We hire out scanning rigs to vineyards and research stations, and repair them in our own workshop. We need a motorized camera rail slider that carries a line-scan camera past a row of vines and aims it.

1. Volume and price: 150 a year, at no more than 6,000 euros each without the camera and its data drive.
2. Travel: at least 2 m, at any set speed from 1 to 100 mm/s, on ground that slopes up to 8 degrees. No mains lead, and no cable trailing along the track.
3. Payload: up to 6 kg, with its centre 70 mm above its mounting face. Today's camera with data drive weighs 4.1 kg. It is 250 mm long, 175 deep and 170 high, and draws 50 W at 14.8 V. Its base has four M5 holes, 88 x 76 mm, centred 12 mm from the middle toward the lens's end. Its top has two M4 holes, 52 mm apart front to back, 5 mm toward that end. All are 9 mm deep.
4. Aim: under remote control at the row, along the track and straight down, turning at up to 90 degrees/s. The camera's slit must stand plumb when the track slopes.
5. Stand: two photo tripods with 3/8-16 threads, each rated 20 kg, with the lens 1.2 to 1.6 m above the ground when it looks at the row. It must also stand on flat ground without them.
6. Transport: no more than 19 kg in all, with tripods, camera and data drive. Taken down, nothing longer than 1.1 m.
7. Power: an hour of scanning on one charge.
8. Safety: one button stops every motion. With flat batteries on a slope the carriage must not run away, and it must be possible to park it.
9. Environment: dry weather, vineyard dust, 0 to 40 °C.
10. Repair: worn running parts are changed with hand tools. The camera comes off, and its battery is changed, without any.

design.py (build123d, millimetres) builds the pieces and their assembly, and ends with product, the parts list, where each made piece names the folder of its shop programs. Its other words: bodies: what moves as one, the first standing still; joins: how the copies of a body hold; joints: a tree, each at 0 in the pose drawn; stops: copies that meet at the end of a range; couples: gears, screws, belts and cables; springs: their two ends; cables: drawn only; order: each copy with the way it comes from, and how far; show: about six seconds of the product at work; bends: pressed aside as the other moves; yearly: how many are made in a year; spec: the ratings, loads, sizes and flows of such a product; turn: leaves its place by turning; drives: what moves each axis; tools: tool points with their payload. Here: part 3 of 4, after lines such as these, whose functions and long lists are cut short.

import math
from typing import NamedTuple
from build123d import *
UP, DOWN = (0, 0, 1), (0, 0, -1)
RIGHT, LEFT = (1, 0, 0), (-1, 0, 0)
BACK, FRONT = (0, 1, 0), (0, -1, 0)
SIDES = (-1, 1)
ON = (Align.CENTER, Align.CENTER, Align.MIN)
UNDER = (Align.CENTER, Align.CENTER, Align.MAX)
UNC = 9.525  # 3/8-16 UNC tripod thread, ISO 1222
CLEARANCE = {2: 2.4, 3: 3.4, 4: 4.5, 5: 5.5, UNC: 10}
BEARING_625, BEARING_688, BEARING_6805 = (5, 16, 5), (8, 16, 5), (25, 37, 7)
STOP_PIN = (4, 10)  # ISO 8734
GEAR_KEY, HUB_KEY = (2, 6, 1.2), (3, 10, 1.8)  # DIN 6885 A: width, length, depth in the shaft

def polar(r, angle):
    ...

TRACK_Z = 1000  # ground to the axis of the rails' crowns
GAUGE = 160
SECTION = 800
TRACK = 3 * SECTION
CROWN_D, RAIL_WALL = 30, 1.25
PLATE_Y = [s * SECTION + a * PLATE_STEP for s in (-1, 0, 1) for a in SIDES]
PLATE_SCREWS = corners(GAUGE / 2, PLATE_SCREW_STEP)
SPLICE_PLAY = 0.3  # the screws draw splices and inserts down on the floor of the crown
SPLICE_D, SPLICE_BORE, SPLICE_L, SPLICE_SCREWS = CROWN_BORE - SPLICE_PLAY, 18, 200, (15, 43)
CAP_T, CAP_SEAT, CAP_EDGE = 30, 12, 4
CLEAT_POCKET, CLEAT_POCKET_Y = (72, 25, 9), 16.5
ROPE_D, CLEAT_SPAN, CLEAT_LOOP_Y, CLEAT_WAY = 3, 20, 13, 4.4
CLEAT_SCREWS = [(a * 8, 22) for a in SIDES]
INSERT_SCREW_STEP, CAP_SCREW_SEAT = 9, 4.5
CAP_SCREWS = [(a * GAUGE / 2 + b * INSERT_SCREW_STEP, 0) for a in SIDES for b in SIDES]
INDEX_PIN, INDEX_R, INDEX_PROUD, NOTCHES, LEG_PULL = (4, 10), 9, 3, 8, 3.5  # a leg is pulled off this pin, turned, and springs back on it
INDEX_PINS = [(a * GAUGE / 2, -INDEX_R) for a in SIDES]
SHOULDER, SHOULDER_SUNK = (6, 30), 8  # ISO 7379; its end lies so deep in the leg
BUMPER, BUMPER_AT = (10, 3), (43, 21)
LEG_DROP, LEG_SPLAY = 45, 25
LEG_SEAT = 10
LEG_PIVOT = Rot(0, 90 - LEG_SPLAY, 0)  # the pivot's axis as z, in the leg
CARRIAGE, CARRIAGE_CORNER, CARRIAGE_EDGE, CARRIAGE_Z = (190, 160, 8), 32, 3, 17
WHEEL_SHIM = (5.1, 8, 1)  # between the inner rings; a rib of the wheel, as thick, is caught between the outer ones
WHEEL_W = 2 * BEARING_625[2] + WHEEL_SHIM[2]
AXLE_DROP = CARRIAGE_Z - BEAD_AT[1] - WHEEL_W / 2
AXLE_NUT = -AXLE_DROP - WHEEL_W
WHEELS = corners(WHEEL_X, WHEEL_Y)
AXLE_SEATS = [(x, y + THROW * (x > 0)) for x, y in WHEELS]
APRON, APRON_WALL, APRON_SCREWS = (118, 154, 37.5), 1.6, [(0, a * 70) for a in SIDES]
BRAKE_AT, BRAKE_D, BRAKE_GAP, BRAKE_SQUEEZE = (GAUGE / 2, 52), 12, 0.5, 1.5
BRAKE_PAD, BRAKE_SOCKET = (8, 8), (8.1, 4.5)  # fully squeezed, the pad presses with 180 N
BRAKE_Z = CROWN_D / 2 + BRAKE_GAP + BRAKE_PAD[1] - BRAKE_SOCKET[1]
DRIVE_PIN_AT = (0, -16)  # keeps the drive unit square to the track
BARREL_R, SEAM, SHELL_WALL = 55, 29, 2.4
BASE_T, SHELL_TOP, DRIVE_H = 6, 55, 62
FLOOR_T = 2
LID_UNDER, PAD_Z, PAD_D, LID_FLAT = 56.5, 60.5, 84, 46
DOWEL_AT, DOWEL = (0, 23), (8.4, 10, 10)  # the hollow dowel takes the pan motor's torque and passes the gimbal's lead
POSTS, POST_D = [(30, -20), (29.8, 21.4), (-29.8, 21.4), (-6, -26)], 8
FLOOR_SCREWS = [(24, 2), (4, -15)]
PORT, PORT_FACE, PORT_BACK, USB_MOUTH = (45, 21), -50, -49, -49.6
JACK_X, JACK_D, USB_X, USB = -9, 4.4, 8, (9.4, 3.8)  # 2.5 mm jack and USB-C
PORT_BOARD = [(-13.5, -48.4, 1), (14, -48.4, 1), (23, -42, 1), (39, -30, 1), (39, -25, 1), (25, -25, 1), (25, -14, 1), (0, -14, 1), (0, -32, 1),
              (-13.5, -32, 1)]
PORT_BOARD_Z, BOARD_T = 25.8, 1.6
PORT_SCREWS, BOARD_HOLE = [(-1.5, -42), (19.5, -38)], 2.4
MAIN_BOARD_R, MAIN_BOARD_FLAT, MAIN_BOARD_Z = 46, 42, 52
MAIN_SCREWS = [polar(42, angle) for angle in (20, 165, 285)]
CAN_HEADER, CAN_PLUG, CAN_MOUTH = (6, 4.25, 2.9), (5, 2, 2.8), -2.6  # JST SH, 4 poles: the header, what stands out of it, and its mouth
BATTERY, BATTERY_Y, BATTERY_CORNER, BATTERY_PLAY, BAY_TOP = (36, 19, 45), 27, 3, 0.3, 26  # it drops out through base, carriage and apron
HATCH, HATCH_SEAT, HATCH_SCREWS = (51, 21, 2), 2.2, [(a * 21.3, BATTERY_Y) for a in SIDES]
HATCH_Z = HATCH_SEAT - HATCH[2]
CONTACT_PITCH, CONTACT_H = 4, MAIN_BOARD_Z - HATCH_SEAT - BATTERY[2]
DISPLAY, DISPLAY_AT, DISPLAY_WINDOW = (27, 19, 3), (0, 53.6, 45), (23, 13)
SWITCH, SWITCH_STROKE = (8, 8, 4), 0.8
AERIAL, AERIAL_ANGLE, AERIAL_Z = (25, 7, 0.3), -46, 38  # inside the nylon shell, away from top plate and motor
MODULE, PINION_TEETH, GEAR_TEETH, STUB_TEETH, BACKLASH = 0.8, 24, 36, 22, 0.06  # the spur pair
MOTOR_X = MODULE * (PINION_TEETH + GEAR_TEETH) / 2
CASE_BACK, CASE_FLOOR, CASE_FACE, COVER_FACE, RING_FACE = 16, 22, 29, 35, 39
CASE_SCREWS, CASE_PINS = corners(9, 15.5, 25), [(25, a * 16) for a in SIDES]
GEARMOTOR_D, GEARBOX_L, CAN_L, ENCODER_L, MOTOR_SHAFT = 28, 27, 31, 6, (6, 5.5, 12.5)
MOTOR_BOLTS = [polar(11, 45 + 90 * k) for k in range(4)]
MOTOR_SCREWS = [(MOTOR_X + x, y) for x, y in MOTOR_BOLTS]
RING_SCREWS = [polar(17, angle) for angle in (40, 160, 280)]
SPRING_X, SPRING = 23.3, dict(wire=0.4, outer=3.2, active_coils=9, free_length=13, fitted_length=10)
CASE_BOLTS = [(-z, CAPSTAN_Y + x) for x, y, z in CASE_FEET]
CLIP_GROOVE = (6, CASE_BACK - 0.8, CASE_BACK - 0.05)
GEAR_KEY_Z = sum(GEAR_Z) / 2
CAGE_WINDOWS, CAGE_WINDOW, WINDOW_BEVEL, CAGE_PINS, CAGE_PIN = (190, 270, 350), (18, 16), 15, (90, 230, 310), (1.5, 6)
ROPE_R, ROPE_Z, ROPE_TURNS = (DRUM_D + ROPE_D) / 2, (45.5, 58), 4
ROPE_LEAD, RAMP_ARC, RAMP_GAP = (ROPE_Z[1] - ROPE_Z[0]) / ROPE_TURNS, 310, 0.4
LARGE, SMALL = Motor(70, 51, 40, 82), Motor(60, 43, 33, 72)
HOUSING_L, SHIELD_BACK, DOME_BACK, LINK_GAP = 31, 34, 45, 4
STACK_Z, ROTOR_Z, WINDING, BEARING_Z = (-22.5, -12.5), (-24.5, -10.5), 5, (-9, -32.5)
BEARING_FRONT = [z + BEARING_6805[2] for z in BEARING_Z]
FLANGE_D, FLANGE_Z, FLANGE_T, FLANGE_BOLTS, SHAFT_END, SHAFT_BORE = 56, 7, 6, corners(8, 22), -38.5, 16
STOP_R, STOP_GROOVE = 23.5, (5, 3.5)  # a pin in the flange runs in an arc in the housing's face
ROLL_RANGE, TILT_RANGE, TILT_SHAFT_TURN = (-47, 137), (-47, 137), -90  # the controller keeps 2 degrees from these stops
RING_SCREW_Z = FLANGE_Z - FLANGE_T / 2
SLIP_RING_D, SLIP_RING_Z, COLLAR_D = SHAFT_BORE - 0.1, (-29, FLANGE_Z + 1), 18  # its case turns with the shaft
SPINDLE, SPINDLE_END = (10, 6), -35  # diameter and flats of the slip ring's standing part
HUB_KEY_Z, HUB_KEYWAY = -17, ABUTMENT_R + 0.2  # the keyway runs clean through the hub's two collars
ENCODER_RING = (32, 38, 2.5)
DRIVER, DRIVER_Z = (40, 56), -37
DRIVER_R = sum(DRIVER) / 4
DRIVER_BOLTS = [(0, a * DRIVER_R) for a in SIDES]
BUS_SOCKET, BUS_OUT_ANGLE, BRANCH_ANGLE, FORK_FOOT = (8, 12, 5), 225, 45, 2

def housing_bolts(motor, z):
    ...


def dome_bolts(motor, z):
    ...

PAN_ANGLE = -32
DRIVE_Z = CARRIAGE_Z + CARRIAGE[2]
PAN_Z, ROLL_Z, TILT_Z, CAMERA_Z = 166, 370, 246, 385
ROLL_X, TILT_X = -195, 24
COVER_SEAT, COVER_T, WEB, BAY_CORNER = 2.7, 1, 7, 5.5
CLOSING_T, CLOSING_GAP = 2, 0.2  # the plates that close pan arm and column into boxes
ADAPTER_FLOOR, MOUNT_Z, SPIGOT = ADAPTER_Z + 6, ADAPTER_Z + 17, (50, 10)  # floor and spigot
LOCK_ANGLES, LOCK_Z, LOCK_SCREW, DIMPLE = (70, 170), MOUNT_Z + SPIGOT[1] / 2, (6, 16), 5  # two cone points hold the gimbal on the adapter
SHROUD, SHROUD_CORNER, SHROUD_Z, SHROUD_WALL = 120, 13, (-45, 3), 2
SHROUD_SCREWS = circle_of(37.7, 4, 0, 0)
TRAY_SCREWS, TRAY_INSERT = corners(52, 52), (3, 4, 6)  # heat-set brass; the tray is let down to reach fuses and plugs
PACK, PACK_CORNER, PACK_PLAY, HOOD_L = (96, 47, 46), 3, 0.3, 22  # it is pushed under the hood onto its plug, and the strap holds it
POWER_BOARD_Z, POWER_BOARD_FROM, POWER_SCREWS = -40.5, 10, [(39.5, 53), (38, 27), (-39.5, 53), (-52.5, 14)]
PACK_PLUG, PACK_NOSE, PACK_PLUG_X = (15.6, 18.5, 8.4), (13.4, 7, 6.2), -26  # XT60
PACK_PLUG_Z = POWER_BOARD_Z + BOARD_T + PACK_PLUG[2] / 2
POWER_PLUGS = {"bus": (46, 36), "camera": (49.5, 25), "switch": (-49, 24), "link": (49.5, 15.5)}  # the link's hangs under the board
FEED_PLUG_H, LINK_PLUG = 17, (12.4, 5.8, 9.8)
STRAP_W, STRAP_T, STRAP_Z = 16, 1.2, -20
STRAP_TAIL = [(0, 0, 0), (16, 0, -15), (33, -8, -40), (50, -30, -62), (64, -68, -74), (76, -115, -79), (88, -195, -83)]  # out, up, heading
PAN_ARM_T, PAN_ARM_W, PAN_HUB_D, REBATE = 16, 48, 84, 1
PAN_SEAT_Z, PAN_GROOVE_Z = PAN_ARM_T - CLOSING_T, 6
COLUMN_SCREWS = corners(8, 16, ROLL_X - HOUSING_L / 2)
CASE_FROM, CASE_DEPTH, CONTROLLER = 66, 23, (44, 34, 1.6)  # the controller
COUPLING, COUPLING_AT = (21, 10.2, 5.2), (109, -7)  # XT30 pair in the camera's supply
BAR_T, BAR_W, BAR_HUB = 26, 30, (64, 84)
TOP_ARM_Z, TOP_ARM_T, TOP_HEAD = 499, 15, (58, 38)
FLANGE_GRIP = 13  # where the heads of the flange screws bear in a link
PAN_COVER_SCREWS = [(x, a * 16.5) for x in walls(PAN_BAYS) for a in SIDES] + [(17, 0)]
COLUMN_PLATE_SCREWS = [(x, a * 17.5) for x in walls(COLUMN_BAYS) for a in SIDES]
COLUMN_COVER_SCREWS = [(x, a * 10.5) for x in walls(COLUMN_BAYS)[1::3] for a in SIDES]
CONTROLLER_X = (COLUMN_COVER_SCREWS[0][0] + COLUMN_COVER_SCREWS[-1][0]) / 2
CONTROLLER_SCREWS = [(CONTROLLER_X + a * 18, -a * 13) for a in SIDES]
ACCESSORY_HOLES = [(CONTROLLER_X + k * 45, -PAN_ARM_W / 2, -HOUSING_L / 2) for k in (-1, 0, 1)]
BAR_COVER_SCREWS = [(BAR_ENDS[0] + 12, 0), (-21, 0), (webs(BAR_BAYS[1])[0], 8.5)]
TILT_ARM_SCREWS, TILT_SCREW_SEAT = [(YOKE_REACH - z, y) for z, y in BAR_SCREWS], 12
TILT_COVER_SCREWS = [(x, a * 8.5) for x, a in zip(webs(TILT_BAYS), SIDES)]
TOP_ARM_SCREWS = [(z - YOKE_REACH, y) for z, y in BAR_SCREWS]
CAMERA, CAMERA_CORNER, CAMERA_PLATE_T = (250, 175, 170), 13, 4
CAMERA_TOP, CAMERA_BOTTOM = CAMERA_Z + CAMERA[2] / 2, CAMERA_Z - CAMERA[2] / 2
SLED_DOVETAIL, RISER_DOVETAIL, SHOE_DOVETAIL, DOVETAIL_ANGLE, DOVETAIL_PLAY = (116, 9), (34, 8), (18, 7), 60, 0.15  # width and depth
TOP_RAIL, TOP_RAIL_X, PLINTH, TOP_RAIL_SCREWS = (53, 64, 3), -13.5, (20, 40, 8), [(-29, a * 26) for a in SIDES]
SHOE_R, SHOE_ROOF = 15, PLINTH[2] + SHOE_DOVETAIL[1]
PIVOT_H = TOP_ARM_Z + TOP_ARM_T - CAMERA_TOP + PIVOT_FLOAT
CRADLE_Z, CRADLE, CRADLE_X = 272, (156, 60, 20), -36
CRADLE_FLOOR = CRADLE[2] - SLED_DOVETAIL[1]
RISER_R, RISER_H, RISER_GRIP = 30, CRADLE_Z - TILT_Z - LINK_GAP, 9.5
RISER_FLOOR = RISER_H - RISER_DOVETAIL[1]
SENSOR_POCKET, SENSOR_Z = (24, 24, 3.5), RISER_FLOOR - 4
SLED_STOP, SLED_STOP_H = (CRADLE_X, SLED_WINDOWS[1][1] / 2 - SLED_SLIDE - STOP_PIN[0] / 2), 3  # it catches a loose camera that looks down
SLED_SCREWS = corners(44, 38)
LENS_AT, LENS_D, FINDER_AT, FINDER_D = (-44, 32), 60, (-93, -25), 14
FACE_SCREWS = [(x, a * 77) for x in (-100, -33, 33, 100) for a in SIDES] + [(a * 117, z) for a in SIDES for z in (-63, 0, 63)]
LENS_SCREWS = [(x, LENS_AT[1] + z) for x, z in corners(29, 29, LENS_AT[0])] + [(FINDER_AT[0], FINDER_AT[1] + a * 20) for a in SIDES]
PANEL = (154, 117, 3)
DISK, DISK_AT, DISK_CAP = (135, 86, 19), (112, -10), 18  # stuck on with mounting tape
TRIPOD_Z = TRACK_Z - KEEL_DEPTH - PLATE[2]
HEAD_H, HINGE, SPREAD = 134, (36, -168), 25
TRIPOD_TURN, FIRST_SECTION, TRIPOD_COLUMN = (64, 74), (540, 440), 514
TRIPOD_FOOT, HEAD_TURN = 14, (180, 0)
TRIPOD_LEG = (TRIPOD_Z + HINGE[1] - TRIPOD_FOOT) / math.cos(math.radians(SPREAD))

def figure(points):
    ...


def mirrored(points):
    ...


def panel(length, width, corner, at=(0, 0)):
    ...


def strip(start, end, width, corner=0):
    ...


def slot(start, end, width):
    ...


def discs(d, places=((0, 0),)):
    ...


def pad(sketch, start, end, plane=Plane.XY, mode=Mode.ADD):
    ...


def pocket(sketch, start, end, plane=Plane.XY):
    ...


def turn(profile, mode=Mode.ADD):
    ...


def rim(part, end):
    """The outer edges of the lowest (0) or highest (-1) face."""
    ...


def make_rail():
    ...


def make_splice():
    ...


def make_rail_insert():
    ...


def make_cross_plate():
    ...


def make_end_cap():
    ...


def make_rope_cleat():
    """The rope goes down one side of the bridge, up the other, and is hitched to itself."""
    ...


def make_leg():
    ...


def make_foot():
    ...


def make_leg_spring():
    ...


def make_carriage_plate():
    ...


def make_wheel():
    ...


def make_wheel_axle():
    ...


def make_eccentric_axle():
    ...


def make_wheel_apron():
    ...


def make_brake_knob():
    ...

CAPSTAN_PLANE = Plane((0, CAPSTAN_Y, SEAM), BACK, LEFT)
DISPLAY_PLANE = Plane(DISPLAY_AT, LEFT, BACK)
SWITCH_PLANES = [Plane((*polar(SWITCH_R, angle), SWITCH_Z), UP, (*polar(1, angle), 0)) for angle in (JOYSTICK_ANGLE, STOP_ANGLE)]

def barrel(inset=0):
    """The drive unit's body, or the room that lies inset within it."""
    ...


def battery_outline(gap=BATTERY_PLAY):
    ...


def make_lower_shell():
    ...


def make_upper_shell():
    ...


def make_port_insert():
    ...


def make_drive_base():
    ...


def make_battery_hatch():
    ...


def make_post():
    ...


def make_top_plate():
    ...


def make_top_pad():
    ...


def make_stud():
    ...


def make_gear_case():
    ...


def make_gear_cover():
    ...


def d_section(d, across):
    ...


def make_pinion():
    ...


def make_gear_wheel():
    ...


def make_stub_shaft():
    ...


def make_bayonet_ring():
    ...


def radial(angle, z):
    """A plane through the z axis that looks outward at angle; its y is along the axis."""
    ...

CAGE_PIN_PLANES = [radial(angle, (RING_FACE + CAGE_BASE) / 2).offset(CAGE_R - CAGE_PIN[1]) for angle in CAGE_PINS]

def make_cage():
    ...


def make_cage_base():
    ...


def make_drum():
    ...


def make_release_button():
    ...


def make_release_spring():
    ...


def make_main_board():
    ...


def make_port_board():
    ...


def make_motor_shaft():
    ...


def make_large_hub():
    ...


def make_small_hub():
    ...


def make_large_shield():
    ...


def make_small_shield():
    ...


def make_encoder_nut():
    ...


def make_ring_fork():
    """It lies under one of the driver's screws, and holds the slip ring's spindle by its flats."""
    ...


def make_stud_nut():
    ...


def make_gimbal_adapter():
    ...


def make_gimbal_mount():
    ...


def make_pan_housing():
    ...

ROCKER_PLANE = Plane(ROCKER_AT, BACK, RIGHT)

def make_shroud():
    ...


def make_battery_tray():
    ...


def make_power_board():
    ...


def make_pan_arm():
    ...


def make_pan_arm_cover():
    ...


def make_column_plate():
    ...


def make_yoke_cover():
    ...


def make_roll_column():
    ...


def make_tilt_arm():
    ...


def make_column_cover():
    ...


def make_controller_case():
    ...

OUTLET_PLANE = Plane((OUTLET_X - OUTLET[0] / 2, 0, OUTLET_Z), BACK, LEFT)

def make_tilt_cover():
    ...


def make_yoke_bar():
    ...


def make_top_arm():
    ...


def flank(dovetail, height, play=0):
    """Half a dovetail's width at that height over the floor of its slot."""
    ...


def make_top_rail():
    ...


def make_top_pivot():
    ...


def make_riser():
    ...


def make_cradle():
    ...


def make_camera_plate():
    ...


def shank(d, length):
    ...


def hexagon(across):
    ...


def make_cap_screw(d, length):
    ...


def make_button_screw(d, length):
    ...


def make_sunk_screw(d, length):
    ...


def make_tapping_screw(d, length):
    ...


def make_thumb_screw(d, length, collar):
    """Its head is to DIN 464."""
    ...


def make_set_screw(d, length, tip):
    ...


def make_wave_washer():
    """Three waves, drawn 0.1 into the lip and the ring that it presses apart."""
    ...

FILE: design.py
def make_shoulder_screw():
    d, length = SHOULDER
    with BuildPart() as screw:
        turn([(0, length + 4.5), (5, length + 4.5, -0.4), (5, length), (d / 2, length), (d / 2, 0, -0.2), (1.93, 0), (1.93, -2.4), (2.5, -2.4), *shank(5, 9.5)])
        pocket(hexagon(3), length + 2.1, length + 4.5)
    return screw.part


def make_nut(d, across, height, collar=0):
    with BuildPart() as nut:
        turn([(d / 2, 0), (0.6 * across, 0, -0.1 * across), (0.6 * across, height, -0.1 * across), (d / 2, height)])
        pad(hexagon(across + 0.02), 0, height, mode=Mode.INTERSECT)
        if collar:
            turn([(d / 2, height), (0.47 * across, height), (0.47 * across, height + collar, 0.6), (d / 2, height + collar)])
    return nut.part


def make_tray_insert():
    bore, d, length = TRAY_INSERT
    with BuildPart() as insert:
        pad(discs(d), -length, 0)
        pocket(discs(bore), -length, 0)
    return insert.part


def make_pin(d, length):
    with BuildPart() as pin:
        turn([(0, 0), (d / 2, 0, -0.1 * d), (d / 2, length, -0.1 * d), (0, length)])
    return pin.part


def make_key(key, shaft_d, z):
    width, length, depth = key
    with BuildPart() as part:
        pad(slot(z - length / 2, z + length / 2, width), shaft_d / 2 - depth, shaft_d / 2 - depth + width, Plane((0, 0, 0), UP, RIGHT))
    return part.part


def make_e_clip():
    with BuildPart() as clip:
        pad(discs(12), 0, 0.7)
        pocket(discs(6), 0, 0.7)
        pocket(strip(0, 7, 5.3), 0, 0.7)
    return clip.part


def race(bearing):
    return bearing[0] + 0.32 * (bearing[1] - bearing[0])


def make_inner_ring(bearing):
    return make_washer(bearing[0], race(bearing), bearing[2])


def make_outer_ring(bearing):
    bore, d, width = bearing
    with BuildPart() as ring:
        turn([(race(bearing) / 2 + 0.2, 0), (d / 2, 0, -0.3), (d / 2, width, -0.3), (race(bearing) / 2 + 0.2, width)])
    return ring.part


def make_bumper():
    with BuildPart() as bumper:
        turn([(0, 0), (BUMPER[0] / 2, 0), (BUMPER[0] / 2 - 0.8, -BUMPER[1]), (0, -BUMPER[1])])
    return bumper.part


def make_hollow_dowel():
    bore, d, length = DOWEL
    with BuildPart() as dowel:
        turn([(bore / 2, 0, 0.3), (d / 2, 0, -0.3), (d / 2, length, -0.3), (bore / 2, length, 0.3)])
    return dowel.part


def make_washer(bore, d, thickness):
    with BuildPart() as washer:
        pad(discs(d), 0, thickness)
        pocket(discs(bore), 0, thickness)
    return washer.part


def make_block(length, width, height, corner=0.5):
    with BuildPart() as block:
        Box(length, width, height, align=ON)
        fillet(block.edges(), corner)
    return block.part


# Bought units of the drive

def make_gearmotor():
    r, can = GEARMOTOR_D / 2, -GEARBOX_L - CAN_L
    with BuildPart() as motor:
        turn([(3.05, 2), (8, 2), (8, 0), (r, 0, -0.4), (r, -GEARBOX_L), (r - 0.2, -GEARBOX_L), (r - 0.2, can, 1), (10, can), (10, can - ENCODER_L, 1),
              (0, can - ENCODER_L), (0, -5), (3.05, -5)])
        pocket(discs(3, MOTOR_BOLTS), -5, 0)
    return motor.part


def make_gearmotor_shaft():
    d, across, length = MOTOR_SHAFT
    with BuildPart() as shaft:
        pad(discs(d), -5, 3)
        pad(d_section(d, across), 3, length)
    return shaft.part


def make_rope_turns():
    """The rope where it runs through the cartridge: only its four turns round the drum."""
    with BuildPart() as rope:
        with BuildLine():
            turns = Helix(ROPE_LEAD, ROPE_LEAD * ROPE_TURNS, ROPE_R, (0, 0, ROPE_Z[0]), lefthand=True)
        with BuildSketch(Plane(turns @ 0, z_dir=turns % 0)):
            Circle(ROPE_D / 2)
        sweep(is_frenet=True)
    return rope.part


def make_drive_battery():
    with BuildPart() as pack:
        pad(battery_outline(0), 0, BATTERY[2])
        chamfer(rim(pack, 0) + rim(pack, -1), 0.8)
    return pack.part


def make_battery_contacts():
    """Three sprung pins, at half their stroke."""
    with BuildPart() as block:
        pad(panel(3 * CONTACT_PITCH, 3.5, 0), 0, 3)
        pad(discs(1.5, [(k * CONTACT_PITCH, 0) for k in (-1, 0, 1)]), 3, CONTACT_H)
    return block.part


def make_switch_body():
    with BuildPart() as body:
        Box(*SWITCH, align=UNDER)
        pocket(discs(3.2), -2 - SWITCH_STROKE, 0)
    return body.part


def make_switch_button(corner, neck, height):
    with BuildPart() as button:
        pad(discs(3), -2, neck)
        pad(panel(5.2, 5.2, corner), neck, height)
        fillet(rim(button, -1), 0.8)
    return button.part


def make_plug(pins, pitch):
    """A JST side-entry header with its keyed plug: PH at 2 mm, GH at 1.25. The wires leave toward -y."""
    with BuildPart() as plug:
        Box((pins + 1.6) * pitch, 3.6 * pitch, 2.2 + 1.6 * pitch, align=ON)
        with Locations((0, -2.3 * pitch, 0.6)):
            Box((pins + 0.6) * pitch, pitch, 1 + 1.6 * pitch, align=ON)
    return plug.part


def make_can_plug():
    """The link's JST SH side-entry header with its keyed plug, which passes the hollow dowel. The wires leave toward -y."""
    with BuildPart() as plug:
        with Locations((0, CAN_MOUTH + CAN_HEADER[1] / 2, 0)):
            Box(*CAN_HEADER, align=ON)
        with Locations((0, CAN_MOUTH - CAN_PLUG[1] / 2, CAN_HEADER[2] / 2)):
            Box(*CAN_PLUG)
    return plug.part


def make_aerial():
    with BuildPart() as aerial:
        pad(panel(*AERIAL[:2], 1), 40, BARREL_R, radial(AERIAL_ANGLE, AERIAL_Z))
        add(barrel(SHELL_WALL), mode=Mode.INTERSECT)
        add(barrel(SHELL_WALL + AERIAL[2]), mode=Mode.SUBTRACT)
    return aerial.part


def make_shutter_jack():
    """2.5 mm jack; its body's front is at y = 0, and its mouth at y = -1.7."""
    rise = SEAM - PORT_BOARD_Z - BOARD_T
    with BuildPart() as jack:
        pad(panel(5, 12, 0, (0, 6)), 0, 2 * rise + 0.3)
        pad(discs(4, [(0, rise)]), 0.1, 1.7, Plane.XZ)
        pad(discs(3, [(0, rise)]), 0, 0.1, Plane.XZ)
        pocket(discs(2.6, [(0, rise)]), -11, 2, Plane.XZ)
    return jack.part


def make_usb_socket():
    """USB-C; its mouth is at y = 0."""
    with BuildPart() as socket:
        pad(slot(-4.45, 4.45, 3.2), -6.8, 0, Plane((0, 0, 1.6), RIGHT, FRONT))
        pocket(slot(-4.15, 4.15, 2.6), -6, 0, Plane((0, 0, 1.6), RIGHT, FRONT))
        pad(panel(6.7, 0.7, 0, (0, 1.6)), -6, -1.5, Plane.XZ)
    return socket.part


# Bought units of the gimbal

def make_stator(motor):
    with BuildPart() as stator:
        pad(discs(motor.stator - 4), STACK_Z[0] - WINDING, STACK_Z[1] + WINDING)
        pocket(discs(motor.gap + 2.6), STACK_Z[0] - WINDING, STACK_Z[1] + WINDING)
        chamfer(stator.edges().filter_by(GeomType.CIRCLE), 1.5)
        with Locations((0, 0, STACK_Z[0] - WINDING)), PolarLocations(motor.stator / 2 - 6, 18):
            Box(12, 1, HOUSING_L, align=ON, mode=Mode.SUBTRACT)  # between the coils
        turn([(motor.gap / 2, STACK_Z[0]), (motor.stator / 2, STACK_Z[0]), (motor.stator / 2, STACK_Z[1]), (motor.gap / 2, STACK_Z[1])])
    return stator.part


def make_rotor(motor):
    with BuildPart() as rotor:
        pad(discs(motor.gap - 1.2), *ROTOR_Z)
        pocket(discs(motor.bore), *ROTOR_Z)
        with Locations((0, 0, ROTOR_Z[0])), PolarLocations(motor.gap / 2, 20):
            Box(5, 0.5, HOUSING_L, align=ON, mode=Mode.SUBTRACT)  # between the magnets
    return rotor.part


def make_servo_driver():
    with BuildPart() as driver:
        pad(discs(DRIVER[1]), DRIVER_Z, DRIVER_Z + BOARD_T)
        pocket(discs(DRIVER[0]), DRIVER_Z, 0)
        pad(discs(4.5, DRIVER_BOLTS), DRIVER_Z + BOARD_T, -SHIELD_BACK)
        pocket(discs(CLEARANCE[2], DRIVER_BOLTS), DRIVER_Z, 0)
        # Sockets with their plugs: bus in, bus out, branch and phases; then bridge and encoder chip
        for angle, size in ((0, BUS_SOCKET), (BUS_OUT_ANGLE, BUS_SOCKET), (BRANCH_ANGLE, (7, 6, 4.4)), (180, (6, 7, 4)), (135, (5, 6, 1.2)), (300, (5, 6, 1.2))):
            with Locations(Rot(0, 0, angle) * Pos(DRIVER_R, 0, DRIVER_Z)):
                Box(*size, align=UNDER)
    return driver.part


def make_slip_ring():
    (end, top), r, bore = SLIP_RING_Z, SLIP_RING_D / 2, SPINDLE[0] / 2 + 0.05
    with BuildPart() as case:
        turn([(0, top), (COLLAR_D / 2, top), (COLLAR_D / 2, FLANGE_Z), (r, FLANGE_Z), (r, end, -0.5), (bore, end), (bore, end + 5), (0, end + 5)])
    return case.part


def make_slip_ring_spindle():
    d, flats = SPINDLE
    with BuildPart() as spindle:
        pad(discs(d), SPINDLE_END, SLIP_RING_Z[0] + 5)
        for a in SIDES:
            pocket(panel(d - flats, d, 0, (a * d / 2, 0)), SPINDLE_END, SPINDLE_END + 4)
    return spindle.part


def make_controller():
    with BuildPart() as board:
        pad(panel(*CONTROLLER[:2], 2, (CONTROLLER_X, 0)), -BOARD_T, 0)
        pocket(discs(BOARD_HOLE, CONTROLLER_SCREWS), -BOARD_T, 0)
        pad(panel(10, 10, 0, (CONTROLLER_X, 0)), -3, -BOARD_T)
        pad(panel(6, 7, 0, (CONTROLLER_X - 19, 0)), -BOARD_T - 4.4, -BOARD_T)  # socket with its plug
    return board.part


def make_inertial_sensor():
    with BuildPart() as sensor:
        pad(panel(20, 20, 2), 0, 2)
        pad(panel(4, 4, 0), 2, 3)
        pad(panel(5, 9, 0), -5, 0)  # socket with its plug
    return sensor.part


def pack_nose(gap):
    """From the wall of the shroud inward."""
    return panel(PACK_NOSE[0] + 2 * gap, PACK_NOSE[2] + 2 * gap, 1, (PACK_PLUG_X, PACK_PLUG_Z)), -SHROUD / 2, PACK_NOSE[1] + gap - SHROUD / 2, Plane.XZ


def make_gimbal_battery():
    with BuildPart() as pack:
        with Locations((0, (SHROUD + PACK[1]) / 2, SHROUD_Z[0])):
            Box(*PACK, align=ON)
        fillet(pack.edges(), PACK_CORNER)
        pad(*pack_nose(0))
    return pack.part


def make_pack_plug():
    with BuildPart() as plug:
        with Locations((PACK_PLUG_X, (SHROUD - PACK_PLUG[1]) / 2, PACK_PLUG_Z)):
            Box(*PACK_PLUG)
        pocket(*pack_nose(0.05))
    return plug.part


def make_rocker_switch():
    with BuildPart() as switch:
        pad(panel(19, 12.7, 0), -11, 0)
        pad(panel(21, 15, 0), 0, 2)
        pad(panel(7.8, 4.8, 0), -17.1, -11)
        pad(figure([(-8.3, 2), (8.3, 2), (8.3, 5), (-8.3, 3)]), -5, 5, Plane.XZ)
    return switch.part


def make_power_outlet():
    with BuildPart() as outlet:
        turn([(0, -8), (4, -8), (4, 0), (6, 0), (6, 2), (5, 2), (5, 14, 1), (3, 22), (0, 22)])
        pad(panel(5, 4, 0), -13, -8)  # the lead's plug
    return outlet.part


def strap_outline(out):
    """Round the shroud and the pack."""
    near, far = Vector(SHROUD / 2 - SHROUD_CORNER, SHROUD / 2 - SHROUD_CORNER), Vector(PACK[0] / 2 - PACK_CORNER, SHROUD / 2 + PACK[1] - PACK_CORNER)
    slant = math.atan2((far - near).Y, (far - near).X) - math.acos((SHROUD_CORNER - PACK_CORNER) / (far - near).length)
    wide, tight = SHROUD_CORNER + out, PACK_CORNER + out
    side = [(near.X + wide, -near.Y - wide, wide), (near.X + wide, near.Y + wide * math.tan(slant / 2), wide),
            (far.X + tight * math.tan(math.pi / 4 - slant / 2), far.Y + tight, tight)]
    return figure(side + mirrored(side))


def make_strap():
    sections = [Pos(SHROUD / 2 + 0.4 + out, -44, STRAP_Z + up) * Rot(0, -heading, 0) * (Plane.YZ * panel(STRAP_T, STRAP_W - 0.4, 0))
                for out, up, heading in STRAP_TAIL]
    with BuildPart() as strap:
        pad(strap_outline(STRAP_T), STRAP_Z - STRAP_W / 2, STRAP_Z + STRAP_W / 2)
        pad(panel(5, 16, 1, (SHROUD / 2 + STRAP_T + 1.5, -39)), STRAP_Z - STRAP_W / 2, STRAP_Z + STRAP_W / 2 + 1)  # buckle
        pocket(strap_outline(0), *SHROUD_Z)
        loft(sections)
    return strap.part


# The camera and its data drive, about the camera's middle

CAMERA_FACE = Plane((0, -CAMERA[1] / 2, 0), RIGHT, FRONT)
CAMERA_BACK = Plane((0, CAMERA[1] / 2, 0), LEFT, BACK)
CAMERA_SIDE = Plane((CAMERA[0] / 2 + PANEL[2], 0, 0), BACK, RIGHT)
PANEL_SCREWS = [(x, z) for x in (-70, 0, 70) for z in (-51, 0, 51) if x or z]
CAMERA_FEET = [(TILT_X + CRADLE_X + x, y) for x, y in SLED_SCREWS]
CAMERA_CROWN = [(TILT_X + x, y) for x, y in TOP_RAIL_SCREWS]


def make_camera_body():
    length, depth, height = CAMERA
    half = depth / 2 - CAMERA_PLATE_T
    with BuildPart() as body:
        pad(panel(length, height, CAMERA_CORNER), -half, half, Plane.XZ)
        pocket(panel(length - 8, height - 20, CAMERA_CORNER), -half, half, Plane.XZ)
        pocket(discs(5, CAMERA_FEET), -height / 2, 9 - height / 2)
        pocket(discs(4, CAMERA_CROWN), height / 2 - 9, height / 2)
    return body.part


def make_camera_face(front):
    with BuildPart() as plate:
        pad(panel(CAMERA[0], CAMERA[2], CAMERA_CORNER), -CAMERA_PLATE_T, 0)
        if front:
            pocket(discs(LENS_D, [LENS_AT]), -CAMERA_PLATE_T, 0)
            pocket(discs(FINDER_D, [FINDER_AT]), -CAMERA_PLATE_T, 0)
        chamfer(plate.faces().sort_by(Axis.Z)[-1].edges(), 1)
        pocket(discs(5.2, FACE_SCREWS + LENS_SCREWS * front), -2, 0)
    return plate.part


def make_camera_panel():
    with BuildPart() as plate:
        pad(panel(*PANEL[:2], 6), -PANEL[2], 0)
        pocket(discs(5.2, PANEL_SCREWS), -2, 0)
    return plate.part


def make_camera_screw():
    with BuildPart() as head:
        pad(discs(5), -2, 0)
        pocket(hexagon(2), -1.5, 0)
    return head.part


def make_camera_lens(d, length):
    with BuildPart() as lens:
        turn([(0, -3.5), (d / 2 - 2, -3.5), (d / 2 - 2, -2.5), (d / 2, -2.5), (d / 2, -length), (0, -length)])
    return lens.part


def make_panel_fitting(stem_d, stem, d, length):
    with BuildPart() as fitting:
        turn([(0, 0), (stem_d / 2, 0), (stem_d / 2, stem), (d / 2, stem), (d / 2, length, min(2, d / 4)), (0, length)])
    return fitting.part


def make_data_drive():
    seam = DISK[0] / 2 - DISK_CAP
    with BuildPart() as drive:
        pad(panel(*DISK[:2], 16), 0, DISK[2])
        fillet(rim(drive, 0) + rim(drive, -1), 7)
        pocket(strip(seam - 1, seam + 1, DISK[1]), 0, DISK[2])  # between the bumper and its end cap
        pad(panel(DISK[1] - 5, DISK[2] - 5, 4.5, (0, DISK[2] / 2)), seam - 1, seam + 1, Plane.YZ)
        pocket(panel(DISK[0] - 24, DISK[1] - 24, 5), DISK[2] - 2, DISK[2])
    return drive.part


# The tripods

def make_tripod_head():
    with BuildPart() as head:
        turn([(0, 5.5), (UNC / 2, 5.5, -0.8), (UNC / 2, 0), (30, 0, -1), (30, -13, 4), (8, -13), (8, -32), (20, -36, 8), (22, -48), (28, -48, 4),
              (28, -112, 2), (25, -112), (25, -114), (27, -114), (27, -HEAD_H),
              (UNC / 2, -HEAD_H), (UNC / 2, 10 - HEAD_H), (0, 10 - HEAD_H)])
        pad(discs(18, [(0, -66)]), -50, -20, Plane.YZ)
        pad(panel(16, 42, 7, (0, -66)), -72, -48, Plane.YZ)  # locking knob
    return head.part

def make_tripod_spider():
    top = -HEAD_H - 6
    with BuildPart() as spider:
        turn([(0, 8 - HEAD_H), (UNC / 2, 8 - HEAD_H), (UNC / 2, top), (28, top), (28, top - 9, 2),
              (21, top - 9), (21, -200, 3), (14, -200), (14, 14 - TRIPOD_COLUMN), (17, 14 - TRIPOD_COLUMN), (17, -TRIPOD_COLUMN, 3), (0, -TRIPOD_COLUMN)])
        for k in range(3):
            cheeks = Plane((0, 0, HINGE[1]), (*polar(1, 120 * k), 0), (*polar(1, 120 * k - 90), 0))
            for start in (-17, 11):
                pad(slot(2, HINGE[0] + 13, 26), start, start + 6, cheeks)
            pad(discs(10, [(HINGE[0], 0)]), -19, 19, cheeks)  # hinge bolt
    return spider.part


CATCH, LOCK = (18, 52), (30, 26)
CATCH_PLACE = Plane.YZ.location * Pos(0, -50, 18)


def lock_place(z):
    return Rot(0, 0, 180) * Plane.XZ.location * Pos(4, -z, 19)


def lever_knuckle(width):
    with BuildPart(mode=Mode.PRIVATE) as knuckle:
        pad(panel(6, 2, 0, (0, width / 2 - 4)), -3, 0)
        pad(discs(4, [(width / 2 - 4, -3.5)]), -5, 5, Plane.YZ)
    return knuckle.part


def make_tripod_leg(first):
    """Three telescoping sections with their collars, from the hinge down."""
    last = TRIPOD_LEG - 40
    with BuildPart() as leg:
        pad(discs(26), -11, 11, Plane.XZ)
        turn([(0, -7), (10, -7), (10, -17), (17, -23, 3), (17, -80, 2), (14.5, -80), (14.5, 22 - first), (18, 22 - first, 2), (18, -22 - first, 2),
              (12.5, -22 - first),
              (12.5, 18 - last), (16, 18 - last, 2), (16, -18 - last, 2), (10.5, -18 - last), (10.5, -TRIPOD_LEG), (0, -TRIPOD_LEG)])
        pocket(discs(10), -11, 11, Plane.XZ)
        with Locations((0, 0, -TRIPOD_LEG)):
            Sphere(TRIPOD_FOOT)
        pad(panel(20, 52, 3, (0, -50)), 0, 18, Plane.YZ)
        for z in (first, last):
            pad(panel(*LOCK, 4), -19, 0, Plane(lock_place(z)))
        add([CATCH_PLACE * lever_knuckle(CATCH[1]), lock_place(first) * lever_knuckle(LOCK[1])], mode=Mode.SUBTRACT)
    return leg.part


def make_tripod_lever(length, width, recess):
    with BuildPart() as lever:
        pad(panel(length, width, 4), 0, 4)
        fillet(rim(lever, -1), 1.5)
        pocket(panel(length - 10, width - 10, 2), 4 - recess, 4)
        add(lever_knuckle(width))
    return lever.part


def make_leg_warmer():
    with BuildPart() as sleeve:
        turn([(14.5, -82), (18, -82, 2), (18, -300, 2), (14.5, -300)])
    return sleeve.part


# Where the units stand

OVER = Rot(180, 0, 0)
ON_TRACK = Pos(0, 0, TRACK_Z)
RAIL_LINES = [ON_TRACK * Pos(a * GAUGE / 2, 0, 0) for a in SIDES]
LENGTHWISE = [Rot(90, 0, 0), Rot(0, 0, 180) * Rot(90, 0, 0)]
CAPS = [ON_TRACK * Pos(0, a * TRACK / 2, 0) * way for a, way in zip(SIDES, LENGTHWISE)]
HUBS = [cap * Pos(a * GAUGE / 2, 0, 0) for cap in CAPS for a in SIDES]
LEG_Z = CAP_SEAT + LEG_SEAT
LEGS = [hub * Pos(0, 0, LEG_Z) * Rot(0, 0, a * (90 - LEG_DROP) + 90) * LEG_PIVOT.inverse() for hub, a in zip(HUBS, 2 * SIDES)]
PLATES = [Pos(0, y, TRIPOD_Z) for y in PLATE_Y]
SPLICES = [line * Pos(0, a * SECTION / 2, 0) for line in RAIL_LINES for a in SIDES]
TRIPODS = [PLATES[0], PLATES[-1]]
SPIDERS = [place * Rot(0, 0, angle) for place, angle in zip(TRIPODS, TRIPOD_TURN)]
TRIPOD_LEGS = [[spider * Rot(0, 0, 120 * k) * Pos(HINGE[0], 0, HINGE[1]) * Rot(0, -SPREAD, 0) for k in range(3)] for spider in SPIDERS]
ON_CARRIAGE = ON_TRACK * Pos(0, 0, CARRIAGE_Z)
AXLES = [ON_CARRIAGE * Pos(x, y, 0) for x, y in WHEELS]
WHEEL_BEARINGS = [axle * Pos(0, 0, z) for axle in AXLES for z in (AXLE_NUT, -AXLE_DROP - BEARING_625[2])]
BRAKE = ON_TRACK * Pos(*BRAKE_AT, BRAKE_Z)
DRIVE = ON_TRACK * Pos(0, 0, DRIVE_Z)
CAPSTAN = DRIVE * CAPSTAN_PLANE.location
PINION = CAPSTAN * Pos(MOTOR_X, 0, 0) * Rot(0, 0, 180 / PINION_TEETH)
MAIN_BOARD = DRIVE * Pos(0, 0, MAIN_BOARD_Z + BOARD_T) * Rot(0, 180, 0)
PORTS = DRIVE * Pos(0, 0, PORT_BOARD_Z + BOARD_T)
SWITCHES = [DRIVE * plane.location for plane in SWITCH_PLANES]
PLUGS = {"battery": (-10.5, BATTERY_Y, 0), "stop": (-19.5, 12.6, 180), "motor": (-14, -22, 0), "ports": (12, -37, 270), "display": (0, 33, 180),
         "joystick": (17, 32, 180), "link": (16.5, DOWEL_AT[1], 270)}  # x, y, turn on the main board
PORT_PLUG = (3.6, -19.5, 270)
GIMBAL_BASE = ON_TRACK * Pos(0, 0, PAN_Z)
POWER = GIMBAL_BASE * Pos(0, 0, POWER_BOARD_Z + BOARD_T)
LOCKS = [GIMBAL_BASE * radial(angle, LOCK_Z).location for angle in LOCK_ANGLES]
GIMBAL = ON_TRACK * Rot(0, 0, PAN_ANGLE)
PAN_ARM = GIMBAL * Pos(0, 0, PAN_Z + LINK_GAP)
ROLL = GIMBAL * Plane((ROLL_X, 0, ROLL_Z), DOWN, RIGHT).location
BAR = ROLL * Pos(0, 0, LINK_GAP)
TILT = GIMBAL * Pos(TILT_X, 0, TILT_Z) * Rot(0, 0, 180)
TOP_ARM = GIMBAL * Pos(TILT_X, 0, TOP_ARM_Z)
ON_CRADLE = GIMBAL * Pos(TILT_X, 0, CRADLE_Z)
COLUMN_PLATE = ROLL * Pos(0, 0, CLOSING_T - HOUSING_L) * OVER
SLED = ON_CRADLE * Pos(CRADLE_X, 0, CRADLE_FLOOR)
PIVOT = GIMBAL * Pos(TILT_X, 0, CAMERA_TOP)
PAYLOAD = GIMBAL * Pos(0, 0, CAMERA_Z)
FACE, REAR, SIDE = (PAYLOAD * plane.location for plane in (CAMERA_FACE, CAMERA_BACK, CAMERA_SIDE))
HOUSINGS, MOTORS = [GIMBAL_BASE, ROLL, TILT], [LARGE, LARGE, SMALL]
SHAFTS = [GIMBAL * Pos(0, 0, PAN_Z), ROLL, TILT * Rot(0, 0, TILT_SHAFT_TURN)]
RISER = SHAFTS[2] * Pos(0, 0, LINK_GAP)
CLAMP, SHOE_SCREW, RING_SCREW_L, CONE_TIP = (5, 25, 7.5), (4, 10, 2.5), 20, 1.5  # thread, length and collar of the thumb screws


def clamp_place(floor, dovetail, screw, side):
    """A thumb screw, half way up a dovetail, with the rim of its tip on the flank."""
    d, length, collar = screw
    return floor * Pos(side * (flank(dovetail, dovetail[1] / 2 - 0.38 * d, DOVETAIL_PLAY) + length), 0, dovetail[1] / 2) * Rot(0, side * 90, 0)


def plug_place(x, y, angle, board=MAIN_BOARD * Pos(0, 0, BOARD_T)):
    return board * Pos(x, y, 0) * Rot(0, 0, angle)


def each(piece, places):
    return [place * piece for place in places]


def at(frame, points, z=None, way=Location()):
    return [frame * Pos(p[0], p[1], p[2] if z is None else z) * way for p in points]


if __name__ == "__main__":
    assembly = Compound(children=[
        *each(make_rail(), [line * Pos(0, s * SECTION, 0) * way for line, way in zip(RAIL_LINES, LENGTHWISE) for s in (-1, 0, 1)]),  # Rail
        *each(make_cross_plate(), PLATES),  # Cross plate
        *each(make_button_screw(4, 12), [p for plate in PLATES for p in at(plate, PLATE_SCREWS, 0, OVER)]),  # Plate screw
        *each(make_splice(), [place * Pos(0, 0, -SPLICE_PLAY / 2) * LENGTHWISE[0] for place in SPLICES]),  # Splice
        *each(make_button_screw(4, 6), [place * Pos(0, a * s, -CROWN_D / 2) * OVER for place in SPLICES for a in SIDES for s in SPLICE_SCREWS]),  # Splice screw
        *each(make_rail_insert(), [hub * Pos(0, -SPLICE_PLAY / 2, 0) for hub in HUBS]),  # Rail insert
        *each(make_button_screw(4, 6), [hub * Pos(0, -CROWN_D / 2, -SPLICE_SCREWS[0]) * Rot(90, 0, 0) for hub in HUBS]),  # Insert screw
        *each(make_end_cap(), CAPS),  # End cap
        *each(make_cap_screw(4, 16), [p for cap in CAPS for p in at(cap, CAP_SCREWS, CAP_SEAT - CAP_SCREW_SEAT)]),  # End cap screw
        *each(make_rope_cleat(), CAPS),  # Rope cleat
        *each(make_tapping_screw(2.9, 9.5), [p for cap in CAPS for p in at(cap, CLEAT_SCREWS, CLEAT_POCKET[2], OVER)]),  # Cleat screw
        *each(make_bumper(), [cap * Pos(a * BUMPER_AT[0], BUMPER_AT[1], 0) for cap in CAPS for a in SIDES]),  # Bumper
        *each(make_pin(*INDEX_PIN), [p for cap in CAPS for p in at(cap, INDEX_PINS, CAP_SEAT + INDEX_PROUD, OVER)]),  # Index pin
        *each(make_leg(), LEGS),  # Leg
        *each(make_foot(), LEGS),  # Foot
        *each(make_leg_spring(), [hub * OVER for hub in HUBS]),  # Leg spring
        *each(make_shoulder_screw(), [hub * Pos(0, 0, CAP_SEAT + SHOULDER_SUNK) * OVER for hub in HUBS]),  # Leg screw

        *each(make_tripod_head(), [place * Rot(0, 0, angle) for place, angle in zip(TRIPODS, HEAD_TURN)]),  # Tripod head
        *each(make_washer(UNC + 0.1, 56, 6), [place * Pos(0, 0, -HEAD_H - 6) for place in TRIPODS]),  # Tripod ring
        *each(make_tripod_spider(), SPIDERS),  # Tripod spider
        *each(make_tripod_leg(FIRST_SECTION[0]), TRIPOD_LEGS[0]),  # Near tripod leg
        *each(make_tripod_leg(FIRST_SECTION[1]), TRIPOD_LEGS[1]),  # Far tripod leg
        *each(make_leg_warmer(), TRIPOD_LEGS[0][1:]),  # Tripod grip
        *each(make_tripod_lever(*CATCH, 0.6), [leg * CATCH_PLACE for legs in TRIPOD_LEGS for leg in legs]),  # Tripod angle catch
        *each(make_tripod_lever(*LOCK, 4), [leg * lock_place(z) for legs, z in zip(TRIPOD_LEGS, FIRST_SECTION) for leg in legs]),  # Tripod leg lock

        ON_CARRIAGE * make_carriage_plate(),  # Carriage plate-1
        *each(make_wheel_axle(), AXLES[:2]),  # Wheel axle
        *each(make_eccentric_axle(), AXLES[2:]),  # Eccentric axle
        *each(make_sunk_screw(5, 14), at(ON_CARRIAGE, AXLE_SEATS, CARRIAGE[2])),  # Axle screw
        *each(make_wheel(), [axle * Pos(0, 0, -AXLE_DROP - WHEEL_W / 2) for axle in AXLES]),  # Wheel
        *each(make_inner_ring(BEARING_625), WHEEL_BEARINGS),  # Wheel bearing inner
        *each(make_outer_ring(BEARING_625), WHEEL_BEARINGS),  # Wheel bearing outer
        *each(make_washer(*WHEEL_SHIM), [axle * Pos(0, 0, AXLE_NUT + BEARING_625[2]) for axle in AXLES]),  # Wheel shim
        *each(make_nut(5, 8, 4.7, 1.5), [axle * Pos(0, 0, AXLE_NUT) * OVER for axle in AXLES]),  # Axle nut
        ON_CARRIAGE * make_wheel_apron(),  # Wheel apron-1
        *each(make_button_screw(3, 10), at(ON_CARRIAGE, APRON_SCREWS, -3, OVER)),  # Apron screw
        BRAKE * make_brake_knob(),  # Brake knob-1
        BRAKE * Pos(0, 0, BRAKE_SOCKET[1]) * OVER * make_pin(*BRAKE_PAD),  # Brake pad-1
        DRIVE * Pos(*DRIVE_PIN_AT, -6) * make_pin(3, 10),  # Drive pin-1
        ON_CARRIAGE * OVER * make_button_screw(UNC, 19),  # Drive screw-1

        DRIVE * make_drive_base(),  # Drive base-1
        DRIVE * make_lower_shell(),  # Lower shell-1
        *each(make_button_screw(3, 6), at(DRIVE, FLOOR_SCREWS, BASE_T + FLOOR_T)),  # Floor screw
        DRIVE * make_upper_shell(),  # Upper shell-1
        DRIVE * make_port_insert(),  # Port insert-1
        *each(make_post(), at(DRIVE, POSTS, BASE_T)),  # Post
        *each(make_sunk_screw(4, 12), at(DRIVE, POSTS, 0, OVER) + at(DRIVE, POSTS, PAD_Z)),  # Post screw
        DRIVE * make_top_plate(),  # Top plate-1
        DRIVE * make_stud(),  # Stud-1
        DRIVE * Pos(*DOWEL_AT, LID_UNDER) * make_hollow_dowel(),  # Hollow dowel-1
        DRIVE * Pos(0, 0, PAD_Z) * make_top_pad(),  # Top pad-1
        DRIVE * Pos(0, 0, HATCH_SEAT) * make_drive_battery(),  # Drive battery-1
        DRIVE * Pos(0, 0, HATCH_Z) * make_battery_hatch(),  # Battery hatch-1
        *each(make_sunk_screw(3, 6), at(DRIVE, HATCH_SCREWS, HATCH_Z, OVER)),  # Hatch screw
        MAIN_BOARD * make_main_board(),  # Main board-1
        DRIVE * Pos(0, 0, PORT_BOARD_Z) * make_port_board(),  # Port board-1
        *each(make_tapping_screw(2.2, 6.5), at(PORTS, PORT_SCREWS, 0) + at(DRIVE, MAIN_SCREWS, MAIN_BOARD_Z + BOARD_T) + at(POWER, POWER_SCREWS, 0)),  # Board screw
        plug_place(*PLUGS["battery"]) * make_battery_contacts(),  # Battery contacts-1
        plug_place(*PLUGS["stop"]) * make_plug(4, 2),  # Stop plug-1
        plug_place(*PLUGS["motor"]) * make_plug(6, 2),  # Motor plug-1
        *each(make_plug(4, 1.25), [plug_place(*PLUGS[name]) for name in ("display", "joystick")]),  # Signal plug
        plug_place(*PLUGS["link"]) * make_can_plug(),  # CAN plug-1
        *each(make_plug(5, 1.25), [plug_place(*PLUGS["ports"]), plug_place(*PORT_PLUG, PORTS)]),  # Port plug
        DRIVE * make_aerial(),  # Aerial-1
        PORTS * Pos(JACK_X, PORT_BOARD[0][1], 0) * make_shutter_jack(),  # Shutter jack-1
        PORTS * Pos(USB_X, USB_MOUTH, 0) * make_usb_socket(),  # USB socket-1
        DRIVE * DISPLAY_PLANE.offset(-DISPLAY[2]).location * make_block(*DISPLAY),  # Display-1
        SWITCHES[0] * make_switch_body(),  # Joystick-1
        SWITCHES[0] * make_switch_button(1.4, 4.5, 10),  # Joystick knob-1
        SWITCHES[1] * make_switch_body(),  # Stop switch-1
        SWITCHES[1] * make_switch_button(2.5, 1.2, 5),  # Stop button-1

        CAPSTAN * make_gear_case(),  # Gear case-1
        *each(make_sunk_screw(3, 12), at(DRIVE, CASE_BOLTS, 0, OVER) + at(CAPSTAN, CASE_SCREWS, COVER_FACE)),  # Gear case screw
        *each(make_pin(3, 10), at(CAPSTAN, CASE_PINS, CASE_FACE - 5.5)),  # Gear case pin
        CAPSTAN * make_gear_cover(),  # Gear cover-1
        CAPSTAN * Pos(MOTOR_X, 0, CASE_BACK) * make_gearmotor(),  # Gearmotor-1
        PINION * Pos(0, 0, CASE_BACK) * make_gearmotor_shaft(),  # Gearmotor shaft-1
        *each(make_sunk_screw(3, 10), at(CAPSTAN, MOTOR_SCREWS, CASE_FLOOR)),  # Gearmotor screw
        PINION * make_pinion(),  # Pinion-1
        CAPSTAN * make_gear_wheel(),  # Gear wheel-1
        CAPSTAN * make_key(GEAR_KEY, BEARING_688[0], GEAR_KEY_Z),  # Gear key-1
        CAPSTAN * make_stub_shaft(),  # Stub shaft-1
        CAPSTAN * Pos(0, 0, CLIP_GROOVE[1]) * make_e_clip(),  # E-clip-1
        *each(make_inner_ring(BEARING_688), at(CAPSTAN, [(0, 0, CASE_BACK), (0, 0, COVER_FACE - BEARING_688[2])])),  # Capstan bearing inner
        *each(make_outer_ring(BEARING_688), at(CAPSTAN, [(0, 0, CASE_BACK), (0, 0, COVER_FACE - BEARING_688[2])])),  # Capstan bearing outer
        CAPSTAN * make_bayonet_ring(),  # Bayonet ring-1
        *each(make_sunk_screw(2, 8), at(CAPSTAN, RING_SCREWS, RING_FACE)),  # Ring screw
        CAPSTAN * make_cage(),  # Cage-1
        CAPSTAN * make_cage_base(),  # Cage base-1
        *each(make_pin(*CAGE_PIN), [CAPSTAN * plane.location for plane in CAGE_PIN_PLANES]),  # Cage pin
        CAPSTAN * make_drum(),  # Drum-1
        CAPSTAN * Rot(0, 0, 90) * make_rope_turns(),  # Rope turns-1
        CAPSTAN * make_release_button(),  # Release button-1
        CAPSTAN * Pos(SPRING_X, 0, COVER_FACE - 1) * make_release_spring(),  # Release spring-1

        GIMBAL_BASE * make_gimbal_adapter(),  # Gimbal adapter-1
        GIMBAL_BASE * make_stud_nut(),  # Stud nut-1
        GIMBAL_BASE * make_gimbal_mount(),  # Gimbal mount-1
        *each(make_set_screw(*LOCK_SCREW, CONE_TIP), [lock * Pos(0, 0, (SPIGOT[0] - DIMPLE + CONE_TIP) / 2 + LOCK_SCREW[1]) for lock in LOCKS]),  # Lock screw
        *each(make_cap_screw(3, 40), at(GIMBAL_BASE, housing_bolts(LARGE, MOUNT_Z), way=OVER)),  # Mount screw
        GIMBAL_BASE * make_pan_housing(),  # Pan housing-1
        GIMBAL_BASE * make_shroud(),  # Shroud-1
        *each(make_sunk_screw(3, 10), at(GIMBAL_BASE, SHROUD_SCREWS, SHROUD_Z[1])),  # Shroud screw
        GIMBAL_BASE * make_battery_tray(),  # Battery tray-1
        *each(make_tray_insert(), at(GIMBAL_BASE, TRAY_SCREWS, SHROUD_Z[0], OVER)),  # Tray insert
        *each(make_button_screw(3, 8), at(GIMBAL_BASE, TRAY_SCREWS, SHROUD_Z[0] - SHROUD_WALL, OVER)),  # Tray screw
        POWER * Pos(0, 0, -BOARD_T) * make_power_board(),  # Power board-1
        GIMBAL_BASE * make_pack_plug(),  # Pack plug-1
        POWER * Pos(POWER_PLUGS["bus"]) * make_block(*BUS_SOCKET[1:], FEED_PLUG_H),  # Bus plug-1
        POWER * Pos(POWER_PLUGS["camera"]) * make_block(*COUPLING[1:], FEED_PLUG_H),  # Feed plug-1
        POWER * Pos(POWER_PLUGS["switch"]) * make_block(7.9, 8.5, FEED_PLUG_H),  # Rocker plug-1
        POWER * Pos(*POWER_PLUGS["link"], -BOARD_T) * OVER * make_block(*LINK_PLUG),  # Link plug-1
        GIMBAL_BASE * make_gimbal_battery(),  # Gimbal battery-1
        GIMBAL_BASE * ROCKER_PLANE.location * make_rocker_switch(),  # Gimbal switch-1
        GIMBAL_BASE * make_strap(),  # Strap-1

        *each(make_motor_shaft(), SHAFTS),  # Motor shaft
        *each(make_key(HUB_KEY, BEARING_6805[0], HUB_KEY_Z), SHAFTS),  # Hub key
        *each(make_large_hub(), SHAFTS[:2]),  # Large hub
        SHAFTS[2] * make_small_hub(),  # Small hub-1
        *each(make_rotor(LARGE), SHAFTS[:2]),  # Large rotor
        SHAFTS[2] * make_rotor(SMALL),  # Small rotor-1
        *each(make_stator(LARGE), HOUSINGS[:2]),  # Large stator
        TILT * make_stator(SMALL),  # Small stator-1
        *each(make_large_shield(), HOUSINGS[:2]),  # Large shield
        TILT * make_small_shield(),  # Small shield-1
        *each(make_inner_ring(BEARING_6805), [place * Pos(0, 0, z) for place in SHAFTS for z in BEARING_Z]),  # Motor bearing inner
        *each(make_outer_ring(BEARING_6805), [place * Pos(0, 0, z) for place in SHAFTS for z in BEARING_Z]),  # Motor bearing outer
        *each(make_wave_washer(), [place * Pos(0, 0, BEARING_FRONT[0]) for place in HOUSINGS]),  # Wave washer
        *each(make_encoder_nut(), SHAFTS),  # Encoder nut
        *each(make_washer(*ENCODER_RING), [place * Pos(0, 0, SHAFT_END) for place in SHAFTS]),  # Encoder ring
        *each(make_servo_driver(), HOUSINGS),  # Servo driver
        *each(make_cap_screw(2, 8), [place * Pos(x, y, DRIVER_Z - FORK_FOOT * (y > 0 and place is not TILT)) * OVER for place in HOUSINGS for x, y in DRIVER_BOLTS]),  # Driver screw
        *each(make_slip_ring(), SHAFTS[:2]),  # Slip ring
        *each(make_slip_ring_spindle(), HOUSINGS[:2]),  # Slip ring spindle
        *each(make_ring_fork(), HOUSINGS[:2]),  # Ring fork
        *each(make_set_screw(3, RING_SCREW_L, 2), [place * Pos(SLIP_RING_D / 2 + RING_SCREW_L, 0, RING_SCREW_Z) * Rot(0, 90, 0) for place in SHAFTS[:2]]),  # Slip ring screw
        *each(make_pin(*STOP_PIN), [place * Pos(-STOP_R, 0, FLANGE_Z) * OVER for place in SHAFTS[1:]] + at(ON_CRADLE, [SLED_STOP], CRADLE_FLOOR + SLED_STOP_H, OVER)),  # Stop pin
        *each(make_cap_screw(3, 10), at(ROLL, housing_bolts(LARGE, -SHIELD_BACK), way=OVER) + at(TILT, housing_bolts(SMALL, -SHIELD_BACK), way=OVER)),  # Shield screw

        PAN_ARM * make_pan_arm(),  # Pan arm-1
        PAN_ARM * Pos(0, 0, PAN_SEAT_Z) * make_pan_arm_cover(),  # Pan arm cover-1
        *each(make_cap_screw(4, 16), [p for link in (PAN_ARM, BAR) for p in at(link, FLANGE_BOLTS, FLANGE_GRIP)]),  # Flange screw
        *each(make_cap_screw(4, 16), at(PAN_ARM, COLUMN_SCREWS, 7, OVER) + at(TOP_ARM, TOP_ARM_SCREWS, 9)),  # Arm screw
        ROLL * make_roll_column(),  # Roll column-1
        COLUMN_PLATE * make_column_plate(),  # Column plate-1
        *each(make_sunk_screw(3, 8), at(PAN_ARM, PAN_COVER_SCREWS, PAN_ARM_T) + at(ROLL, COLUMN_PLATE_SCREWS, -HOUSING_L, OVER)),  # Closing screw
        *each(make_button_screw(3, 6), at(ROLL, ACCESSORY_HOLES, way=Rot(90, 0, 0))),  # Accessory screw
        ROLL * Pos(*COUPLING_AT, -HOUSING_L) * OVER * make_block(*COUPLING),  # Feed connector-1
        ROLL * make_column_cover(),  # Column cover-1
        ROLL * make_controller_case(),  # Controller case-1
        ROLL * Pos(0, 0, -SHIELD_BACK - 8) * make_controller(),  # Gimbal controller-1
        *each(make_tapping_screw(2.2, 6.5), at(ROLL, CONTROLLER_SCREWS, -SHIELD_BACK - 8 - BOARD_T, OVER)),  # Controller screw
        *each(make_cap_screw(3, 12), at(ROLL, dome_bolts(LARGE, 0) + COLUMN_COVER_SCREWS, -SHIELD_BACK - 3, OVER) + at(TILT, dome_bolts(SMALL, 0), -SHIELD_BACK - 3, OVER)),  # Dome screw
        BAR * make_yoke_bar(),  # Yoke bar-1
        BAR * Pos(0, 0, BAR_T - COVER_SEAT) * make_yoke_cover(),  # Yoke cover-1
        *each(make_button_screw(3, 8), at(BAR, BAR_COVER_SCREWS, BAR_T - COVER_SEAT + COVER_T) + at(TILT, TILT_COVER_SCREWS, -SHIELD_BACK, OVER)),  # Cover screw
        TILT * make_tilt_arm(),  # Tilt arm-1
        *each(make_cap_screw(4, 20), at(TILT, TILT_ARM_SCREWS, TILT_SCREW_SEAT - HOUSING_L, OVER)),  # Tilt arm screw
        TILT * make_tilt_cover(),  # Tilt cover-1
        TILT * OUTLET_PLANE.location * make_power_outlet(),  # Power outlet-1
        TILT * OUTLET_PLANE.offset(-2).location * OVER * make_nut(8, 13, 4),  # Outlet nut-1
        TOP_ARM * make_top_arm(),  # Top arm-1
        TOP_ARM * Pos(0, 0, TOP_ARM_T - BEARING_688[2]) * make_inner_ring(BEARING_688),  # Pivot bearing inner-1

        TOP_ARM * Pos(0, 0, TOP_ARM_T - BEARING_688[2]) * make_outer_ring(BEARING_688),  # Pivot bearing outer-1
        PIVOT * Pos(0, 0, PIVOT_H) * make_thumb_screw(5, 10, 1.5),  # Pivot knob-1
        PIVOT * make_top_pivot(),  # Top pivot-1
        clamp_place(PIVOT * Pos(0, 0, SHOE_ROOF) * OVER, SHOE_DOVETAIL, SHOE_SCREW, -1) * make_thumb_screw(*SHOE_SCREW),  # Shoe screw-1
        PIVOT * make_top_rail(),  # Top rail-1
        *each(make_button_screw(4, 10), at(PIVOT, TOP_RAIL_SCREWS, TOP_RAIL[2])),  # Pivot screw
        RISER * make_riser(),  # Riser-1
        ON_CRADLE * make_cradle(),  # Cradle-1
        *each(make_cap_screw(4, 12), at(RISER, FLANGE_BOLTS, RISER_GRIP)),  # Cradle screw
        RISER * Pos(0, 0, SENSOR_Z) * make_inertial_sensor(),  # Inertial sensor-1
        *each(make_thumb_screw(*CLAMP), [clamp_place(SLED, SLED_DOVETAIL, CLAMP, a) for a in SIDES] + [clamp_place(RISER * Pos(0, 0, RISER_FLOOR), RISER_DOVETAIL, CLAMP, 1)]),  # Clamp screw
        SLED * make_camera_plate(),  # Camera plate-1
        *each(make_cap_screw(5, 16), at(SLED, SLED_SCREWS, 9, OVER)),  # Camera plate screw

        PAYLOAD * make_camera_body(),  # Camera body-1
        FACE * make_camera_face(front=True),  # Camera front-1
        REAR * make_camera_face(front=False),  # Camera back-1
        SIDE * make_camera_panel(),  # Camera panel-1
        *each(make_camera_screw(), at(FACE, FACE_SCREWS + LENS_SCREWS, 0) + at(REAR, FACE_SCREWS, 0) + at(SIDE, PANEL_SCREWS, 0)),  # Camera screw head
        FACE * Pos(LENS_AT) * make_camera_lens(LENS_D, CAMERA[1] - 6),  # Camera spectrograph-1
        FACE * Pos(FINDER_AT) * make_camera_lens(FINDER_D, 30),  # Camera finder-1
        PAYLOAD * Pos(64, 0, -75) * make_block(90, 160, 146, 3),  # Camera computer-1
